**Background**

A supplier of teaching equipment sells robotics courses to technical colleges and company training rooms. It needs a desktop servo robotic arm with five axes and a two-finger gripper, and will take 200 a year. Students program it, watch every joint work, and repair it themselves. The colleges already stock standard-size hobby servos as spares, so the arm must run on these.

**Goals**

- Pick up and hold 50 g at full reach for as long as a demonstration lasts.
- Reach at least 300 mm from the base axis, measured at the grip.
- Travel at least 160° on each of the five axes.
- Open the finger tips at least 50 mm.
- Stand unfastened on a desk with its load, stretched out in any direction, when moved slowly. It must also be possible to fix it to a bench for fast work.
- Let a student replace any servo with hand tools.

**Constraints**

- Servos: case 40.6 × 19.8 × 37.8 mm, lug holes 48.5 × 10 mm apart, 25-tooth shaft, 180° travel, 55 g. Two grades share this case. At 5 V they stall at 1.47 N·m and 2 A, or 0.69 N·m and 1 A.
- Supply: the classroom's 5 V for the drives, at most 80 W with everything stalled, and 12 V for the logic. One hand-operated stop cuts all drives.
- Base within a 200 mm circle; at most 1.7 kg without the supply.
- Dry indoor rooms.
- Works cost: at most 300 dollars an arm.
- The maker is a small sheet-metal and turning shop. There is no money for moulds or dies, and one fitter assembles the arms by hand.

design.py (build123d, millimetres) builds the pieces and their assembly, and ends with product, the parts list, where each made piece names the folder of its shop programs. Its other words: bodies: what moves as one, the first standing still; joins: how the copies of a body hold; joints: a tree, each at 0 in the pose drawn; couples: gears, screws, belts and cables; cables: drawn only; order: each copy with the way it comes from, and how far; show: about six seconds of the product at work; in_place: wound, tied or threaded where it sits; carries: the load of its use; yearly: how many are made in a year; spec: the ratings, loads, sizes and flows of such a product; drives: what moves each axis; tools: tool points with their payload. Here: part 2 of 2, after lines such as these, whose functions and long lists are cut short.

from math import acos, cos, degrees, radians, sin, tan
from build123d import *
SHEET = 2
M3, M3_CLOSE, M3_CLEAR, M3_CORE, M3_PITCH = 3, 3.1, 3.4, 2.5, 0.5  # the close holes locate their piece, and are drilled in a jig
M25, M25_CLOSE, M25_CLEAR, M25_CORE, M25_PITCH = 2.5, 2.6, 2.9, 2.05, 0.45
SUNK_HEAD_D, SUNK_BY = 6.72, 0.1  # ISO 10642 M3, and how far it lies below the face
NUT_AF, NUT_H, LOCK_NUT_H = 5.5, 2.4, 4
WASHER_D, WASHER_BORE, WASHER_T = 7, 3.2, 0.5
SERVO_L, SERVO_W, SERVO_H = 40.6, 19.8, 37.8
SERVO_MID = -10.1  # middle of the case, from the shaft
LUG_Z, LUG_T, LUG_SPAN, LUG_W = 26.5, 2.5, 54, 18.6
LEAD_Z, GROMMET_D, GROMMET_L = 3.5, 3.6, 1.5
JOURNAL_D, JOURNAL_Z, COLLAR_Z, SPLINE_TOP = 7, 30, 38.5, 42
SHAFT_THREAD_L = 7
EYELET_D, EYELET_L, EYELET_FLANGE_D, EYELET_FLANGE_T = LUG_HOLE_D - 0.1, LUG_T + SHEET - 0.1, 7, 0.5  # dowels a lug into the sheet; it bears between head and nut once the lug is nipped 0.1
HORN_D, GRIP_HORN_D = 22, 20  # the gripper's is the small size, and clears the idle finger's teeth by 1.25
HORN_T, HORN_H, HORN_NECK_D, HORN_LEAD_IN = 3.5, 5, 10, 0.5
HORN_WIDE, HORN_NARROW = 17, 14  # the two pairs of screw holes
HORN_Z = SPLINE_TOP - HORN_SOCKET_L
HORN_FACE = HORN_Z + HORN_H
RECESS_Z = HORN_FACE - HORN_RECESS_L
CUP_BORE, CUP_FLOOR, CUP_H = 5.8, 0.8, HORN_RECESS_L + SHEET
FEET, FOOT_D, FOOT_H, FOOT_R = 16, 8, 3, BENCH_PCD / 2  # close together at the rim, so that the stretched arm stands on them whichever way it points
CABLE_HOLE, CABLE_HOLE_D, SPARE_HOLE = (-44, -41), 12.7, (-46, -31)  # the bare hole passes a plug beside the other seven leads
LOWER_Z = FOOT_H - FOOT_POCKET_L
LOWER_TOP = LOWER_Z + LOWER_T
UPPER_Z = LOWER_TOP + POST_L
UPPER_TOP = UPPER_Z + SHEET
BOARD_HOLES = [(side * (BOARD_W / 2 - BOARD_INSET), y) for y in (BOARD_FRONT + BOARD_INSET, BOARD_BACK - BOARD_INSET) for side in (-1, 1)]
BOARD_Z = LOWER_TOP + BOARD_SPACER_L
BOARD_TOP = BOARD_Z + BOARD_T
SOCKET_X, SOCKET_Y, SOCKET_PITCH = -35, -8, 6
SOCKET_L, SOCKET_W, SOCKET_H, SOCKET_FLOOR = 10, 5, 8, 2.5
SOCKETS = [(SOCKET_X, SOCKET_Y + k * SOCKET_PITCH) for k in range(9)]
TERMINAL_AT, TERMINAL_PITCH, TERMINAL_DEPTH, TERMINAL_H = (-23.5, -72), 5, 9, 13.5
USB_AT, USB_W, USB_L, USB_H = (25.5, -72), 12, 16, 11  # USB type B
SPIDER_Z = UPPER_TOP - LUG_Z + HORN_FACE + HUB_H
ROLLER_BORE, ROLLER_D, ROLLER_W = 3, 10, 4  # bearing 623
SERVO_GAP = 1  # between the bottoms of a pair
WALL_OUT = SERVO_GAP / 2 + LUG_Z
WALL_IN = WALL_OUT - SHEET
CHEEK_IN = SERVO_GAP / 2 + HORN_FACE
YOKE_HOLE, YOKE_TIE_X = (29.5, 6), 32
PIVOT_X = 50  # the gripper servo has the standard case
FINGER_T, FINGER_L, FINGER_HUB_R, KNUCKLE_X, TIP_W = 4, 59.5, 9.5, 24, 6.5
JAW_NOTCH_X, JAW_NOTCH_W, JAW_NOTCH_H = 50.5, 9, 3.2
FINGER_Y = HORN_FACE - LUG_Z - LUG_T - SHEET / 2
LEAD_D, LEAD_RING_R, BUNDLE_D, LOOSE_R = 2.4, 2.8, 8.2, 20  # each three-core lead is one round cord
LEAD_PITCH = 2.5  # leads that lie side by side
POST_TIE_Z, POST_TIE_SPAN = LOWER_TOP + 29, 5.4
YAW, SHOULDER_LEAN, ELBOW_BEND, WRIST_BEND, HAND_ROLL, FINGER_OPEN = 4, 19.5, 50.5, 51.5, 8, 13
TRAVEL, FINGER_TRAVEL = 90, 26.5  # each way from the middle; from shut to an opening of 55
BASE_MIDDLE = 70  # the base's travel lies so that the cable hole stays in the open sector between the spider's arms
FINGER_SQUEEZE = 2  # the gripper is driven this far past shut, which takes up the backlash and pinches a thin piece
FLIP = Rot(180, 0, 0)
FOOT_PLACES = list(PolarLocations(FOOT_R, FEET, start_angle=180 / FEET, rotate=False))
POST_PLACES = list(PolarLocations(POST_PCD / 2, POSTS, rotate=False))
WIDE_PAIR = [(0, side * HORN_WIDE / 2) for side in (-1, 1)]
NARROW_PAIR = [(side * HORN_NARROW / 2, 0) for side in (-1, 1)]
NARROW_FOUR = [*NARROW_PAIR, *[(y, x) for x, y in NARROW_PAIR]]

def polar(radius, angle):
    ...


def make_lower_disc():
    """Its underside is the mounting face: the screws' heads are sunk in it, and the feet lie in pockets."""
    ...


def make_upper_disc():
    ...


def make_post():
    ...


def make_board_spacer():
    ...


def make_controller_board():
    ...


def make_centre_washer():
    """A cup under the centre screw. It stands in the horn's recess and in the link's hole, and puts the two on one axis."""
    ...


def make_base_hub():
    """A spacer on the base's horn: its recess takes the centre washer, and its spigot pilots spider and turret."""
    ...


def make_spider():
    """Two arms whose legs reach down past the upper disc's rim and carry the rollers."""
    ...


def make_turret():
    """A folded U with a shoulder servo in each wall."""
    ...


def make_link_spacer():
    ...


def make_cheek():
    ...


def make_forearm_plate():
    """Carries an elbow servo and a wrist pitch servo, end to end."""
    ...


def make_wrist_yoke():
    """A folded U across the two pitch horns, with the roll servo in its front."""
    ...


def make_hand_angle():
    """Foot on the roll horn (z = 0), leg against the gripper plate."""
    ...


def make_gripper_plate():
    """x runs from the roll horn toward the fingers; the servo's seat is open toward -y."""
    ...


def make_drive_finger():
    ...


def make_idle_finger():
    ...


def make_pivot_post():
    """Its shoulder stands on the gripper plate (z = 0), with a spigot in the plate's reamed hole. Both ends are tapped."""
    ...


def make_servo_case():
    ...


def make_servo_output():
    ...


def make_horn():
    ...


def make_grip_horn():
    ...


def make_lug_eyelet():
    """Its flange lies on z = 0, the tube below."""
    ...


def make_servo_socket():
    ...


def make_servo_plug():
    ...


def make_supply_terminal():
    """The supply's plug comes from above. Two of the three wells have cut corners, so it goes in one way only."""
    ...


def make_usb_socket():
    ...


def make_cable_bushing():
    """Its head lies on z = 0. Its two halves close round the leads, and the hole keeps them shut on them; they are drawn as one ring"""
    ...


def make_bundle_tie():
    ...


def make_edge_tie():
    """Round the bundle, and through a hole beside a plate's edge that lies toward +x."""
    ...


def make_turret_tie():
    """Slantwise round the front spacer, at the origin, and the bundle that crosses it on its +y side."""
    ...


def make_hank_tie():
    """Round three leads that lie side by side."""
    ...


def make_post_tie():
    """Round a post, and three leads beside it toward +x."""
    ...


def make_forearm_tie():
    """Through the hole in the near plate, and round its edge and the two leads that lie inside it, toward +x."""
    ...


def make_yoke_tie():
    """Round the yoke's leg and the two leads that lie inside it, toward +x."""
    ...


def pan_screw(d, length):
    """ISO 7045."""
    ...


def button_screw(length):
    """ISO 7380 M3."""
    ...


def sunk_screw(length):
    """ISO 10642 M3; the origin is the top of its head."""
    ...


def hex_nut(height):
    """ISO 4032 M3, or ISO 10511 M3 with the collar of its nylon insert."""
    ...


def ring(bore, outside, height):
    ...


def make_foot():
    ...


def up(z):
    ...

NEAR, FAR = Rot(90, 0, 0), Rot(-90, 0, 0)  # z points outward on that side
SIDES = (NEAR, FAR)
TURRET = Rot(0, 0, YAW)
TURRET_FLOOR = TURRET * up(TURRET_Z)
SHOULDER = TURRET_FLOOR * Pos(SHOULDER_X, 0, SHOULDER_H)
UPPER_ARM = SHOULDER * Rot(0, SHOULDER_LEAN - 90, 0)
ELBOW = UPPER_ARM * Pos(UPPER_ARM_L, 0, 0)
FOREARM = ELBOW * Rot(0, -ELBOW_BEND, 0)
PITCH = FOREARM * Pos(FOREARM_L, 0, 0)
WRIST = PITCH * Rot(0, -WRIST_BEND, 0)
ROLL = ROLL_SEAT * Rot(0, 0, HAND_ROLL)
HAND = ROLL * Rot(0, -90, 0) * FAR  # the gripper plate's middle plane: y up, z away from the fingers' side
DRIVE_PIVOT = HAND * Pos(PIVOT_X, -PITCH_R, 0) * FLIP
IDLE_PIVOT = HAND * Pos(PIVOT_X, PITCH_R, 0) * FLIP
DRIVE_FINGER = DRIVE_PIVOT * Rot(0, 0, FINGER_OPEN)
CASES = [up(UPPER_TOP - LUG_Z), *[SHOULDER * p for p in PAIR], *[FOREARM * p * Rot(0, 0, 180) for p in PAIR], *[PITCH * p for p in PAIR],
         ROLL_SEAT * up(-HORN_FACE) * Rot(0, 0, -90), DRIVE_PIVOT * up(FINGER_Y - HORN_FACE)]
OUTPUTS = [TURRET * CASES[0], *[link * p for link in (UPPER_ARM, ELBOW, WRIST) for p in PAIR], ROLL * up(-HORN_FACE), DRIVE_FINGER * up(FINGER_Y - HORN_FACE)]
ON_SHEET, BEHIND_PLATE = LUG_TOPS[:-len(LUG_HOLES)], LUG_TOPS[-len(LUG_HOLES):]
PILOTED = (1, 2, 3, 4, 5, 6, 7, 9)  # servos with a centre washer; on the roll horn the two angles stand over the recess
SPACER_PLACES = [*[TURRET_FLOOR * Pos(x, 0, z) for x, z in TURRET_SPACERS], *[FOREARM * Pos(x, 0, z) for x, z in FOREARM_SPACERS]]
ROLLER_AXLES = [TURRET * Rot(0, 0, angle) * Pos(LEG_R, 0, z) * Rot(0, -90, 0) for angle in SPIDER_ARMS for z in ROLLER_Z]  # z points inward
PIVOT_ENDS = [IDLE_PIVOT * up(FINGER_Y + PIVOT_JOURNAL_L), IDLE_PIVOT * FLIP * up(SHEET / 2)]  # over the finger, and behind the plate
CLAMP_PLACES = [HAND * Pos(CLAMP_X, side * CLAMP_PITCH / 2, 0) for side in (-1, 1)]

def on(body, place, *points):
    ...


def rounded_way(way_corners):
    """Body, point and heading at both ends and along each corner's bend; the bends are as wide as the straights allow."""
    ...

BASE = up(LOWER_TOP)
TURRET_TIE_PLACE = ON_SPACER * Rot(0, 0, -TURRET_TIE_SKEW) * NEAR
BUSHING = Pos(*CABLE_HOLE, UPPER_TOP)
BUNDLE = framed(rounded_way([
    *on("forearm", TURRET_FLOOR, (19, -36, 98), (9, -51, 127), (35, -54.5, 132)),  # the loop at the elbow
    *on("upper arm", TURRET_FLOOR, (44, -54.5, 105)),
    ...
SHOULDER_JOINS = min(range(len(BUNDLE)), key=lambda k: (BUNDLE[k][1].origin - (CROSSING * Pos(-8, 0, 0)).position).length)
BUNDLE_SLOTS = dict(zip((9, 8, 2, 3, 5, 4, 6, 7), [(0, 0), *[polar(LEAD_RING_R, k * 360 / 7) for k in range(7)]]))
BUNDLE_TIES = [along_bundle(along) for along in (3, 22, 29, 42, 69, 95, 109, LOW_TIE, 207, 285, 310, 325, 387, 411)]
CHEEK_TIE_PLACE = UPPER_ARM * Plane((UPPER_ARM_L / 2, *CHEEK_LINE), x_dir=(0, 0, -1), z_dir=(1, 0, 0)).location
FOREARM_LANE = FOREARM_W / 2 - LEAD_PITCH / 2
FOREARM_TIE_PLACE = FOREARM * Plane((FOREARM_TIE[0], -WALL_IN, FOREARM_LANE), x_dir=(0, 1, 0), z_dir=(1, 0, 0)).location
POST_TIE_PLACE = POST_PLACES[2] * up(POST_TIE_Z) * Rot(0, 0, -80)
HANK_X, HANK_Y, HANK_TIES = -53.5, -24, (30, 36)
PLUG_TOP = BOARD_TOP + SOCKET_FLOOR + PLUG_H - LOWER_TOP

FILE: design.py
def from_servo(n):
    """Servo n's lead as far as the bundle."""
    body = ("base", "turret", "turret", *["forearm"] * 4, "wrist", "hand")[n - 1]
    grommet = SERVO_MID + SERVO_L / 2 + GROMMET_L
    start = on(body, CASES[n - 1], (grommet, 0, LEAD_Z), (grommet + 10, 0, LEAD_Z))
    y = (SERVO_GAP / 2 + LEAD_Z) * (1 if n % 2 else -1)
    if n == 1:
        return start + on(body, BASE, (21, -4, 25), (-12, SOCKET_Y, 33))
    if n <= 3:
        return start + on(body, TURRET_FLOOR, (38, y, 44.5), (16, y / 2 + 16, 44.5))
    if n <= 5:
        return start + on(body, FOREARM, (-22, y - 8, 22))
    if n <= 7:
        lane = {6: -5, 7: 12}[n]
        return start + on(body, FOREARM, (101, y, 17), (72, y, 11.6), (35, lane, 11.6), (5, lane, 11.6), (-14, lane / 2, 15))
    outer = (n - 8) * LEAD_PITCH
    lane, level, inside, at_plate = -11 - outer, 4.2 + outer, -CHEEK_IN + LEAD_D / 2 + 0.2, 1.5 * LEAD_PITCH - WALL_IN - outer
    if n == 8:
        start = start[:1] + on(body, WRIST, (37, -17, 0), (52, -26, 2), (52, inside, level))
    else:
        start += on(body, CASES[8], (grommet + 10, -7, -14), (-10, -8, -2), (-41, -4, -2)) + on(body, HAND, (3, -12, 10), (-3, -13.5, 0))
        start += on("wrist", WRIST, (70, -11, 12.5), (62, -22, 19), (52, -35, 19), (46, inside, level))
    coil = on("wrist", WRIST, (19.5 - outer, inside, level), (19.5 - outer, -39, -11.5 - outer), (45 + outer, -35, -11.5 - outer), (45 + outer, -31, level))
    return start + coil + on("forearm", FOREARM, (74, at_plate, 17), (56, at_plate, FOREARM_LANE), (26, at_plate, FOREARM_LANE), (6, lane, 11.6), (-12, lane + 4, 15))


def to_socket(n, start):
    """Spare length above the board, and the way down into plug n."""
    x, y = SOCKETS[n - 1]
    dx = start.X - CABLE_HOLE[0]
    end = [(x, y, PLUG_TOP + 9), (x, y, PLUG_TOP)]
    if n == 1:
        return on("base", BASE, *end)
    if n <= 6:
        return on("base", BASE, (start.X, start.Y, 40 + dx), (-10 - n, start.Y, 44 + dx), (4 - 2 * n, -36, 15 + 3 * n), (4 - 2 * n - 4, y, PLUG_TOP + 9), *end)
    beside = (POST_TIE_PLACE * Pos(POST_TIE_SPAN, 0) * Pos(*polar(1.45, 120 * n))).position
    loop_x = HANK_X + (n - 8) * LEAD_PITCH
    return on("base", BASE, (start.X, start.Y, 19), (loop_x, HANK_Y, 19), (loop_x, HANK_Y, 48), (beside.X, beside.Y, 48), (beside.X, beside.Y, 10 + n % 3), (-42, 3 * n - 17, 12 + n % 3), (x - 22, y, PLUG_TOP + 9), *end)


def lead(n):
    if n == 1:
        return rounded_way(from_servo(n) + to_socket(n, Vector()))
    slot = BUNDLE_SLOTS[n]
    tied = [(body, plane.from_local_coords(slot), plane.z_dir) for body, plane in BUNDLE[SHOULDER_JOINS if n <= 3 else 0:]]
    body, first, heading = tied[0]
    head = rounded_way([*from_servo(n), (body, first - heading * (7 if n <= 3 else 16)), (body, first)])
    tail = rounded_way([tied[-1][:2], *to_socket(n, tied[-1][1])])
    return head[:-1] + tied + tail[1:]


if __name__ == "__main__":
    servo_case, servo_output, horn, cheek, forearm_plate = make_servo_case(), make_servo_output(), make_horn(), make_cheek(), make_forearm_plate()
    post, board_spacer, link_spacer, hand_angle, foot = make_post(), make_board_spacer(), make_link_spacer(), make_hand_angle(), make_foot()
    servo_socket, servo_plug, bundle_tie = make_servo_socket(), make_servo_plug(), make_bundle_tie()
    centre_washer, lug_eyelet, hank_tie = make_centre_washer(), make_lug_eyelet(), make_hank_tie()
    m3 = {length: pan_screw(M3, length) for length in (6, 8, 10, 12, 14)}
    sunk = {length: sunk_screw(length) for length in (10, 16)}
    spacer_screw, roller_screw = pan_screw(M25, 8), button_screw(14)
    nut, lock_nut, washer = hex_nut(NUT_H), hex_nut(LOCK_NUT_H), ring(WASHER_BORE, WASHER_D, WASHER_T)
    inner_ring, outer_ring = ring(ROLLER_BORE, 5.2, ROLLER_W), ring(5.7, ROLLER_D, ROLLER_W)
    assembly = Compound(children=[
        up(LOWER_Z) * make_lower_disc(),  # Lower disc-1
        *[place * up(FOOT_H) * foot for place in FOOT_PLACES],  # Foot
        *[Pos(x, y, LOWER_TOP) * board_spacer for x, y in BOARD_HOLES],  # Board spacer
        up(BOARD_Z) * make_controller_board(),  # Controller board-1
        *[Pos(x, y, LOWER_Z + SUNK_BY) * FLIP * sunk[16] for x, y in BOARD_HOLES],  # Board screw
        *[Pos(x, y, BOARD_TOP) * lock_nut for x, y in BOARD_HOLES],  # Board nut
        Pos(*TERMINAL_AT, BOARD_TOP) * make_supply_terminal(),  # Supply terminal-1
        Pos(*USB_AT, BOARD_TOP) * make_usb_socket(),  # USB socket-1
        *[Pos(x, y, BOARD_TOP) * servo_socket for x, y in SOCKETS],  # Servo socket
        *[Pos(x, y, BOARD_TOP + SOCKET_FLOOR) * servo_plug for x, y in SOCKETS],  # Servo plug
        *[place * up(LOWER_TOP) * post for place in POST_PLACES],  # Post
        *[place * up(LOWER_Z + SUNK_BY) * FLIP * sunk[10] for place in POST_PLACES],  # Lower post screw
        up(UPPER_Z) * make_upper_disc(),  # Upper disc-1
        BUSHING * make_cable_bushing(),  # Cable bushing-1
        *[place * up(UPPER_TOP) * m3[8] for place in POST_PLACES],  # Upper post screw
        *[place * servo_case for place in CASES[:7]],  # Arm servo case
        *[place * servo_output for place in OUTPUTS[:7]],  # Arm servo output
        *[place * servo_case for place in CASES[7:]],  # Hand servo case
        *[place * servo_output for place in OUTPUTS[7:]],  # Hand servo output
        *[place * lug_eyelet for place in (*ON_SHEET, *[top * up(-LUG_T) * FLIP for top in BEHIND_PLATE])],  # Lug eyelet
        *[place * up(seat) * m3[10] for places, seat in ((ON_SHEET, EYELET_FLANGE_T), (BEHIND_PLATE, SHEET)) for place in places],  # Lug screw
        *[place * up(-LUG_T - seat) * FLIP * Rot(0, 0, 90) * lock_nut for places, seat in ((ON_SHEET, SHEET), (BEHIND_PLATE, EYELET_FLANGE_T)) for place in places],  # Lug nut
        *[place * up(HORN_Z) * horn for place in OUTPUTS[:-1]],  # Horn
        OUTPUTS[-1] * up(HORN_Z) * make_grip_horn(),  # Grip horn-1
        *[OUTPUTS[n - 1] * up(RECESS_Z) * centre_washer for n in PILOTED],  # Centre washer
        *[place * up(RECESS_Z + CUP_FLOOR * (n in PILOTED)) * m3[6] for n, place in enumerate(OUTPUTS, 1)],  # Centre screw
        OUTPUTS[0] * up(HORN_FACE) * make_base_hub(),  # Base hub-1
        TURRET * up(SPIDER_Z) * make_spider(),  # Spider-1
        *[axle * up(-SHEET) * FLIP * roller_screw for axle in ROLLER_AXLES],  # Roller screw
        *[axle * nut for axle in ROLLER_AXLES],  # Roller nut
        *[axle * up(NUT_H) * inner_ring for axle in ROLLER_AXLES],  # Roller inner ring
        *[axle * up(NUT_H) * outer_ring for axle in ROLLER_AXLES],  # Roller outer ring
        *[axle * up(NUT_H + ROLLER_W) * lock_nut for axle in ROLLER_AXLES],  # Roller lock nut
        TURRET_FLOOR * make_turret(),  # Turret-1
        *[TURRET_FLOOR * Pos(x, y, SHEET) * m3[14] for x, y in WIDE_PAIR + NARROW_PAIR],  # Hub screw
        *[place * NEAR * up(-WALL_IN) * link_spacer for place in SPACER_PLACES],  # Link spacer
        *[place * side * up(WALL_OUT) * spacer_screw for place in SPACER_PLACES for side in SIDES],  # Spacer screw
        *[UPPER_ARM * side * up(CHEEK_IN) * cheek for side in SIDES],  # Cheek
        *[FOREARM * NEAR * up(z) * forearm_plate for z in (WALL_IN, -WALL_OUT)],  # Forearm plate
        WRIST * make_wrist_yoke(),  # Wrist yoke-1
        *[place * Pos(x, y, HORN_FACE + SHEET) * m3[6] for place in OUTPUTS[1:7] for x, y in WIDE_PAIR],  # Horn screw
        *[ROLL * Rot(0, 0, angle) * hand_angle for angle in (180, 0)],  # Hand angle
        *[ROLL * Pos(x, y, SHEET) * m3[8] for x, y in WIDE_PAIR],  # Roll screw
        *[ROLL * Pos(x, y, -HORN_T) * FLIP * nut for x, y in WIDE_PAIR],  # Roll nut
        HAND * up(-SHEET / 2) * make_gripper_plate(),  # Gripper plate-1
        *[place * FLIP * up(1.5 * SHEET) * m3[12] for place in CLAMP_PLACES],  # Clamp screw
        *[place * up(1.5 * SHEET) * Rot(0, 0, 90) * lock_nut for place in CLAMP_PLACES],  # Clamp nut
        DRIVE_FINGER * up(FINGER_Y) * make_drive_finger(),  # Drive finger-1
        *[DRIVE_FINGER * Pos(x, y, FINGER_Y + FINGER_T) * m3[8] for x, y in NARROW_PAIR],  # Finger screw
        IDLE_PIVOT * up(SHEET / 2) * make_pivot_post(),  # Pivot post-1
        IDLE_PIVOT * up(FINGER_Y + FINGER_T) * FLIP * Rot(0, 0, FINGER_OPEN) * make_idle_finger(),  # Idle finger-1
        *[place * washer for place in PIVOT_ENDS],  # Pivot washer
        *[place * up(WASHER_T) * m3[6] for place in PIVOT_ENDS],  # Pivot screw
        *[place * bundle_tie for _, place in BUNDLE_TIES],  # Bundle tie
        CHEEK_TIE_PLACE * make_edge_tie(),  # Edge tie-1
        TURRET_TIE_PLACE * make_turret_tie(),  # Turret tie-1
        WRIST * Plane((YOKE_TIE_X, -CHEEK_IN, 0), x_dir=(0, 1, 0), z_dir=(1, 0, 0)).location * make_yoke_tie(),  # Yoke tie-1
        FOREARM_TIE_PLACE * make_forearm_tie(),  # Forearm tie-1
        POST_TIE_PLACE * make_post_tie(),  # Post tie-1
        *[BASE * Pos(HANK_X, HANK_Y, z) * hank_tie for z in HANK_TIES],  # Hank tie
    ])


# ================================================================ the product
def named(piece, *numbers):
    return [f"{piece}-{n}" for n in numbers]


def point(place, x=0, y=0, z=0):
    return [round(v, 3) for v in (place * Pos(x, y, z)).position]


def way(place, x, y, z):
    return [round(v, 5) for v in (place * Pos(x, y, z)).position - place.position]


def made(folder, material, finish):
    return {"folder": folder, "material": material, "finish": finish}


def tapped(d, pitch, start, end):
    return {"male": False, "d": d, "pitch": pitch, "from": list(start), "to": list(end)}


def bought_horn(diameter, holes, pattern, grams):
    return {"bought": f"25T aluminium disc horn for standard servos, D{diameter}, M3 holes {pattern}", "material": BAR_AL, "finish": BLACK, "grams": grams,
            "threads": [tapped(M3, M3_PITCH, (x, y, HORN_H), (x, y, HORN_H - HORN_T)) for x, y in holes]}


def servo_pieces(kind, rating):
    bought = f"standard metal-gear servo 40.6 x 19.8 x 37.8, 25T, 5 V, {rating}"
    return {f"{kind} servo case": {"bought": bought, "material": "PA6-GF30", "finish": "#1b1b1d plastic", "grams": 52},
            f"{kind} servo output": {"bought": bought, "material": "brass C360", "finish": "brass", "grams": 3,
                                     "threads": [tapped(M3, M3_PITCH, (0, 0, SPLINE_TOP), (0, 0, SPLINE_TOP - SHAFT_THREAD_L))]}}


def unit(n):
    """Case and output of servo n, 1 to 9."""
    kind, k = ("Arm", n) if n <= 7 else ("Hand", n - 7)
    return [f"{kind} servo case-{k}", f"{kind} servo output-{k}"]


def horn_of(n):
    return f"Horn-{n}" if n < 9 else "Grip horn-1"


def washer_of(n):
    return named("Centre washer", PILOTED.index(n) + 1) if n in PILOTED else []


def lugs(piece, n):
    return named(piece, *range(4 * n - 3, 4 * n + 1))


def fixed_side(*servos):
    return [copy for n in servos for copy in (unit(n)[0], *lugs("Lug eyelet", n), *lugs("Lug screw", n), *lugs("Lug nut", n))]


def driven_side(*servos):
    return [copy for n in servos for copy in (unit(n)[1], horn_of(n), *washer_of(n), f"Centre screw-{n}")]


def ties_on(body):
    return [f"Bundle tie-{k}" for k, (on, _) in enumerate(BUNDLE_TIES, 1) if on == body]


def put(copies, place=Location(), direction=(0, 0, 1), travel=30):
    return {"put": copies, "from": way(place, *direction), "travel": travel}


def bolt_servo(n):
    """A servo goes into its seat; four eyelets dowel it there, and its screws and lock nuts follow. The nuts are held, and the screws driven."""
    case, side = CASES[n - 1], (0, 0, 1) if n < 9 else DOWN
    return [put(unit(n), case, side, 50), put(lugs("Lug eyelet", n), case, side, 35), put(lugs("Lug screw", n), case), put(lugs("Lug nut", n), case, DOWN, 35)]


def fit_horn(n):
    return [put([horn_of(n)], CASES[n - 1])]


def lock_horn(n):
    return [put([copy], CASES[n - 1]) for copy in (*washer_of(n), f"Centre screw-{n}")]


def screw_link(n):
    """The two screws that hold a cheek or the yoke on servo n's horn."""
    return [put(named("Horn screw", 2 * n - 3, 2 * n - 2), CASES[n - 1])]


def fit_rollers(*rollers):
    return [step for k in rollers for step in (
        put([f"Roller screw-{k}"], ROLLER_AXLES[k - 1], (0, 0, -1)),
        *[{"put": copies, "path": [way(ROLLER_AXLES[k - 1], 0, 0, travel), [0, 0, -16], way(ROLLER_AXLES[k - 1], 0, 0, -40)]} if k % 2 == 0 else put(copies, ROLLER_AXLES[k - 1])
          for copies, travel in (([f"Roller nut-{k}"], 12.2), ([f"Roller inner ring-{k}", f"Roller outer ring-{k}"], 9.8), ([f"Roller lock nut-{k}"], 5.8))])]


def hinge(name, on, moves, place, axis, limits=None):
    return {"name": name, "type": "hinge", "on": on, "moves": moves, "at": point(place), "axis": way(place, *axis), **({"range": limits} if limits else {})}


def drive(joint, servos, stall, speed):
    """Rated at 40% of the stall torque; the two servos of a pair pull together."""
    return {"joint": joint, "by": unit(servos[0]), "rated": round(0.4 * stall * len(servos), 2), "peak": round(stall * len(servos), 2), "speed": speed, "brake": False}


SHEET_AL, BAR_AL, BLACK = "aluminium 5052-H32", "aluminium 6061-T6", "#202022 anodised"
ARM_STALL, ARM_SPEED, HAND_STALL, HAND_SPEED = 1.47, 350, 0.69, 300  # N m and degrees a second, one servo
ROLLERS, FOUR, NINE = range(1, 5), range(1, 5), range(1, 10)
ALL_FEET = named("Foot", *range(1, FEET + 1))
DOWN, LEAD_FINISH = (0, 0, -1), "#c4c4c4 plastic"
TIE = {"bought": "cable tie 2.5 x 100", "material": "PA6", "finish": "black plastic", "grams": 0.2}

product = {
    "name": "Desktop servo robot arm, five axes and gripper",
    "yearly": 200,
    "pieces": {
        "Lower disc": made("lower_disc", SHEET_AL, BLACK),
        "Upper disc": made("upper_disc", "steel DC01", "#202022 zinc"),  # steel holds the stretched arm down, and is the rollers' track; zinc with black passivation
        "Post": made("post", "brass C360", "nickel"),
        "Board spacer": made("board_spacer", "brass C360", "nickel"),
        "Controller board": made("controller_board", "FR4", "black plastic"),
        "Base hub": made("base_hub", BAR_AL, BLACK),
        "Centre washer": made("centre_washer", BAR_AL, "aluminium"),
        "Spider": made("spider", SHEET_AL, BLACK),
        "Turret": made("turret", SHEET_AL, BLACK),
        "Link spacer": made("link_spacer", BAR_AL, "aluminium"),
        "Cheek": made("cheek", SHEET_AL, BLACK),
        "Forearm plate": made("forearm_plate", SHEET_AL, BLACK),
        "Wrist yoke": made("wrist_yoke", SHEET_AL, BLACK),
        "Hand angle": made("hand_angle", SHEET_AL, BLACK),
        "Gripper plate": made("gripper_plate", SHEET_AL, BLACK),
        "Drive finger": made("drive_finger", "acetal (POM)", "#202022 plastic"),
        "Idle finger": made("idle_finger", "acetal (POM)", "#202022 plastic"),
        "Pivot post": made("pivot_post", "brass C360", "brass"),
        **servo_pieces("Arm", "15 kg cm, 2 A stalled"),
        **servo_pieces("Hand", "7 kg cm, 1 A stalled"),
        "Horn": bought_horn(HORN_D, WIDE_PAIR + NARROW_PAIR, f"{HORN_NARROW} and {HORN_WIDE} apart", 3.3),
        "Grip horn": bought_horn(GRIP_HORN_D, NARROW_FOUR, f"on a {HORN_NARROW} circle", 2.7),
        "Lug eyelet": {"bought": "flanged eyelet for M3, 4.3 x 4.4, flange 7", "material": "brass C260", "finish": "nickel", "grams": 0.3},
        "Supply terminal": {"bought": "keyed, latching power header, upright, 3 poles, 5.0 pitch, 20 A", "material": "PA6", "finish": "#b8bcb8 plastic", "grams": 4},
        "USB socket": {"bought": "USB type B socket for circuit boards", "material": "brass C260", "finish": "nickel", "grams": 4},
        "Servo socket": {"bought": "keyed pin header, 3 pins, 2.54 pitch, 3 A", "material": "PBT-GF30", "finish": "black plastic", "grams": 0.4},
        "Servo plug": {"bought": "keyed servo plug, 3 pins, 2.54 pitch, 3 A", "material": "PA6", "finish": "black plastic", "grams": 0.4},
        "Roller inner ring": {"bought": "BEARING 623"},
        "Roller outer ring": {"bought": "BEARING 623"},
        "Roller screw": {"bought": "ISO7380 M3x14", "finish": "blackened steel"},
        # Screws in tapped holes (centre, horn, hub, finger, pivot, spacer and post screws) go in with medium threadlocker; all others have a lock nut or a jam nut.
        # The lug screws take 0.2 N m, which is 14 MPa under an eyelet's flange; the eyelets carry the servo's torque in shear.
        "Centre screw": {"bought": "ISO7045 M3x6", "finish": "blackened steel"},
        **{name: {"bought": "ISO7045 M3x6"} for name in ("Horn screw", "Pivot screw")},
        **{name: {"bought": "ISO7045 M3x8"} for name in ("Upper post screw", "Roll screw", "Finger screw")},
        "Lug screw": {"bought": "ISO7045 M3x10"},
        "Clamp screw": {"bought": "ISO7045 M3x12"},
        "Hub screw": {"bought": "ISO7045 M3x14"},
        "Lower post screw": {"bought": "ISO10642 M3x10"},
        "Board screw": {"bought": "ISO10642 M3x16"},
        "Spacer screw": {"bought": "ISO7045 M2.5x8"},
        **{name: {"bought": "ISO4032 M3"} for name in ("Roller nut", "Roll nut")},
        **{name: {"bought": "ISO10511 M3"} for name in ("Board nut", "Lug nut", "Roller lock nut", "Clamp nut")},
        "Pivot washer": {"bought": "ISO7089 M3", "finish": "blackened steel"},
        "Foot": {"bought": "FOOT 8x3"},
        "Cable bushing": {"bought": "snap-in strain-relief bushing for a 12.7 hole in 2 mm sheet, clamps 8 mm", "material": "PA6", "finish": "black plastic", "grams": 0.4},
        **{name: TIE for name in ("Bundle tie", "Edge tie", "Turret tie", "Yoke tie", "Forearm tie", "Post tie", "Hank tie")},
    },
    "bodies": {
        "base": ["Lower disc-1", "Upper disc-1", *fixed_side(1)],
        "turret": ["Base hub-1", "Spider-1", "Turret-1", *driven_side(1), *fixed_side(2, 3), *named("Hub screw", *FOUR), *named("Link spacer", 1, 2), *named("Spacer screw", *FOUR),
                   *[copy for piece in ("screw", "nut", "inner ring", "lock nut") for copy in named(f"Roller {piece}", *ROLLERS)], "Turret tie-1", *ties_on("turret")],
        "upper arm": ["Cheek-1", "Cheek-2", *driven_side(2, 3, 4, 5), *named("Horn screw", *range(1, 9)), "Edge tie-1", *ties_on("upper arm")],
        "forearm": ["Forearm plate-1", "Forearm plate-2", *fixed_side(4, 5, 6, 7), *named("Link spacer", 3, 4, 5), *named("Spacer screw", *range(5, 11)), "Forearm tie-1", *ties_on("forearm")],
        "wrist": ["Wrist yoke-1", *driven_side(6, 7), *fixed_side(8), *named("Horn screw", *range(9, 13)), "Yoke tie-1"],
        "hand": ["Gripper plate-1", *driven_side(8), *fixed_side(9), "Pivot post-1",
                 *[copy for piece in ("Hand angle", "Roll screw", "Roll nut", "Clamp screw", "Clamp nut", "Pivot washer", "Pivot screw") for copy in named(piece, 1, 2)]],
        "drive finger": ["Drive finger-1", *driven_side(9), *named("Finger screw", 1, 2)],
        "idle finger": ["Idle finger-1"],
        **{f"roller {k}": [f"Roller outer ring-{k}"] for k in ROLLERS},
    },
    "joins": [
        *[[copy, "Lower disc-1", "glue"] for copy in ALL_FEET],  # self-adhesive
        *[[copy, "Controller board-1", "solder"] for copy in ("Supply terminal-1", "USB socket-1", *named("Servo socket", *NINE))],
        *[[f"Servo plug-{n}", f"Servo socket-{n}", "press"] for n in NINE],  # pushed on by hand and held by its contacts' springs; it pulls off again
        *[[horn_of(n), unit(n)[1], "press"] for n in NINE],
        ["Edge tie-1", "Cheek-1", "tie"], ["Turret tie-1", "Link spacer-1", "tie"], ["Post tie-1", "Post-3", "tie"],
        ["Yoke tie-1", "Wrist yoke-1", "tie"], ["Forearm tie-1", "Forearm plate-1", "tie"],
        ["Cable bushing-1", "Upper disc-1", "snap"],
    ],
    "joints": [
        hinge("base", "base", "turret", up(UPPER_TOP), (0, 0, 1), [BASE_MIDDLE - TRAVEL - YAW, BASE_MIDDLE + TRAVEL - YAW]),
        hinge("shoulder", "turret", "upper arm", SHOULDER, (0, -1, 0), [SHOULDER_LEAN - TRAVEL, SHOULDER_LEAN + TRAVEL]),
        hinge("elbow", "upper arm", "forearm", ELBOW, (0, -1, 0), [-TRAVEL - ELBOW_BEND, TRAVEL - ELBOW_BEND]),
        hinge("pitch", "forearm", "wrist", PITCH, (0, -1, 0), [-TRAVEL - WRIST_BEND, TRAVEL - WRIST_BEND]),
        hinge("roll", "wrist", "hand", ROLL, (0, 0, 1), [-TRAVEL - HAND_ROLL, TRAVEL - HAND_ROLL]),
        hinge("grip", "hand", "drive finger", DRIVE_PIVOT * up(FINGER_Y), (0, 0, 1), [-FINGER_OPEN - FINGER_SQUEEZE, FINGER_TRAVEL - FINGER_OPEN]),
        hinge("idle grip", "hand", "idle finger", IDLE_PIVOT * up(FINGER_Y), (0, 0, 1), [FINGER_OPEN - FINGER_TRAVEL, FINGER_OPEN + FINGER_SQUEEZE]),
        *[hinge(f"roller {k}", "turret", f"roller {k}", axle * up(NUT_H + ROLLER_W / 2), (0, 0, 1)) for k, axle in zip(ROLLERS, ROLLER_AXLES)],
    ],
    "couples": [{"follows": "idle grip", "drive": "grip", "ratio": -1, "between": ["Idle finger-1", "Drive finger-1"]}],
    # Shoulder, elbow and pitch each have two servos back to back, with mirrored pulses. A drive names only the near one, and gives the pair's torque
    "drives": [
        drive("base", [1], ARM_STALL, ARM_SPEED),
        drive("shoulder", [2, 3], ARM_STALL, ARM_SPEED),
        drive("elbow", [4, 5], ARM_STALL, ARM_SPEED),
        drive("pitch", [6, 7], ARM_STALL, ARM_SPEED),
        drive("roll", [8], HAND_STALL, HAND_SPEED),
        drive("grip", [9], HAND_STALL, HAND_SPEED),
    ],
    "tools": [{"on": "Gripper plate-1", "at": point(HAND, PIVOT_X + JAW_NOTCH_X, 0, -FINGER_Y - FINGER_T / 2), "payload_kg": 0.05}],
    "carries": [{"on": ["Drive finger-1", "Idle finger-1"], "newtons": 0.5}],
    # Rails, from an outside supply through the lead that comes with the arm, whose keyed plug fits the terminal one way only:
    # 5 V 30 A for the servos, which draw 6.4 A at their rating and 16 A when all nine stall. It passes a 20 A fuse, which that supply can blow, and a 20 A rocker switch,
    # both in the supply lead, and then a transistor on the board that blocks a reversed supply. Each channel then has a resettable fuse of its own, which holds 1.5 A and trips by 3 A.
    # 12 V 2 A for the logic, behind a 0.5 A resettable fuse; a regulator brings it to 3.3 V, and it falls back on the fused 5 V through a diode.
    # USB carries data only, and a TVS array right behind the socket clamps both its lines to ground.
    # The switch is the stop, and cuts all drives. The controller senses the rail behind it, halts its program and takes the pulses off, so the servos stay limp
    # when the switch is closed again; only a start command wakes them, one joint after another.
    # Each servo holds its own driver and position potentiometer, and has no brake. One three-core lead (ground, 5 V, pulse; 22 AWG, 3 A) reaches each:
    # socket 1 base, 2 and 3 shoulder, 4 and 5 elbow, 6 and 7 pitch (2 A each when stalled), 8 roll, 9 gripper (1 A each).
    # The outer servos' own leads are lengthened by plug-in extensions within the bundle; each is one run from servo to plug
    "cables": [{"d": LEAD_D, "finish": LEAD_FINISH, "through": [[body, [round(v, 2) for v in at], [round(v, 3) for v in heading]] for body, at, heading in lead(n)]} for n in NINE],
    "order": [
        {"put": ["Lower disc-1"]},
        put(ALL_FEET, direction=DOWN),
        put(named("Board screw", *FOUR), direction=DOWN),
        put(named("Board spacer", *FOUR)),
        {"group": "controller", "steps": [{"put": ["Controller board-1"]}, put(["Supply terminal-1", "USB socket-1", *named("Servo socket", *NINE)])]},
        put(["@controller"]),
        put(named("Board nut", *FOUR)),
        put(named("Post", *FOUR), travel=40),
        put(named("Lower post screw", *FOUR), direction=DOWN),
        {"group": "deck", "steps": [{"put": ["Upper disc-1"]}, *bolt_servo(1), *fit_horn(1), *lock_horn(1)]},
        put(["@deck"], travel=50),
        put(named("Upper post screw", *FOUR)),
        put(["Base hub-1"]),
        {"group": "spider", "steps": [{"put": ["Spider-1"]}, *fit_rollers(1, 3)]},
        put(["@spider"], travel=50),
        put(["Turret-1"]),
        put(named("Hub screw", *FOUR), travel=60),
        *fit_rollers(2, 4),
        *bolt_servo(2), *bolt_servo(3),
        put(named("Link spacer", 1, 2)),
        put(named("Spacer screw", 1, 3), TURRET * NEAR), put(named("Spacer screw", 2, 4), TURRET * FAR),
        *fit_horn(2), *lock_horn(2), *fit_horn(3), *lock_horn(3),
        {"group": "forearm", "steps": [
            {"put": ["Forearm plate-1"]}, *bolt_servo(4), *bolt_servo(6),
            put(named("Link spacer", 3, 4, 5), FOREARM * FAR), put(named("Spacer screw", 5, 7, 9), FOREARM * NEAR),
            {"group": "far side", "steps": [{"put": ["Forearm plate-2"]}, *bolt_servo(5), *bolt_servo(7)]},
            put(["@far side"], FOREARM * FAR, travel=60), put(named("Spacer screw", 6, 8, 10), FOREARM * FAR),
            *fit_horn(4), *lock_horn(4), *fit_horn(5), *lock_horn(5), *fit_horn(6), *fit_horn(7)]},
        # Every horn goes on a centred servo, and each pair is trimmed before its far screws go in. Cheeks and forearm are stacked along their axes, on the centre washers.
        put(["Cheek-1"], TURRET * NEAR), *screw_link(2),
        put(["@forearm"], TURRET * FAR, travel=60), *screw_link(4),
        put(["Cheek-2"], TURRET * FAR), *screw_link(3), *screw_link(5),

        # The splayed yoke slides over the pitch horns; the centre washers then go in through its legs, and pilot it.
        {"group": "wrist", "steps": [{"put": ["Wrist yoke-1"]}, *bolt_servo(8), *fit_horn(8), *lock_horn(8)]},
        put(["@wrist"], WRIST, (1, 0, 0), 70), *lock_horn(6), *lock_horn(7), *screw_link(6), *screw_link(7),
        {"group": "hand", "steps": [
            {"put": ["Gripper plate-1"]}, put(["Hand angle-1"], HAND, DOWN), put(["Hand angle-2"], HAND),
            put(named("Clamp screw", 1, 2), HAND, DOWN), put(named("Clamp nut", 1, 2), HAND)]},
        put(["@hand"], ROLL), put(named("Roll nut", 1, 2), ROLL, (1, 0, 0)), put(named("Roll screw", 1, 2), ROLL),
        *bolt_servo(9), *fit_horn(9), *lock_horn(9),
        put(["Pivot post-1"], HAND, DOWN), put(["Pivot washer-2"], HAND), put(["Pivot screw-2"], HAND),
        put(["Drive finger-1"], HAND, DOWN), put(named("Finger screw", 1, 2), HAND, DOWN),
        put(["Idle finger-1"], HAND, DOWN), put(["Pivot washer-1"], HAND, DOWN), put(["Pivot screw-1"], HAND, DOWN),
        {"put": named("Servo plug", *NINE), "path": [[0, 0, 9], [-60, 50, 0]]},
        put(["Cable bushing-1"], travel=8),  # round the leads, once their plugs are through the hole
        {"put": ["Yoke tie-1", "Forearm tie-1", "Edge tie-1", "Turret tie-1", "Post tie-1", *named("Hank tie", 1, 2), *named("Bundle tie", *range(1, len(BUNDLE_TIES) + 1))], "in_place": "tied"},
    ],
    "show": [
        {"move": {"base": -15, "grip": FINGER_TRAVEL - FINGER_OPEN, "roll": TRAVEL - HAND_ROLL, "shoulder": 15}, "seconds": 1.2},
        {"move": {"shoulder": 58, "elbow": 5, "pitch": 5}, "seconds": 1.2},
        {"move": {"grip": -9}, "seconds": 0.5},
        {"move": {"shoulder": 10, "elbow": -15, "pitch": 15, "base": 85}, "seconds": 1.4},
        {"move": {"shoulder": 50, "elbow": 15, "pitch": 5, "roll": -HAND_ROLL}, "seconds": 1},
        {"move": {"grip": FINGER_TRAVEL - FINGER_OPEN}, "seconds": 0.4},
        {"move": {"base": 0, "shoulder": 0, "elbow": 0, "pitch": 0, "roll": 0, "grip": 0}, "seconds": 1.2},
    ],
    # The mass is an estimate: nine servos of 55 g, sheet, board and screws, without the supply.
    "spec": {"grams": 1410, "volts": 5, "watts": 80,
             "loads": [{"joint": joint, "newton_metres": stall} for joint, stall in (
                 ("base", ARM_STALL), ("shoulder", 2 * ARM_STALL), ("elbow", 2 * ARM_STALL), ("pitch", 2 * ARM_STALL), ("roll", HAND_STALL), ("grip", HAND_STALL))]},
}
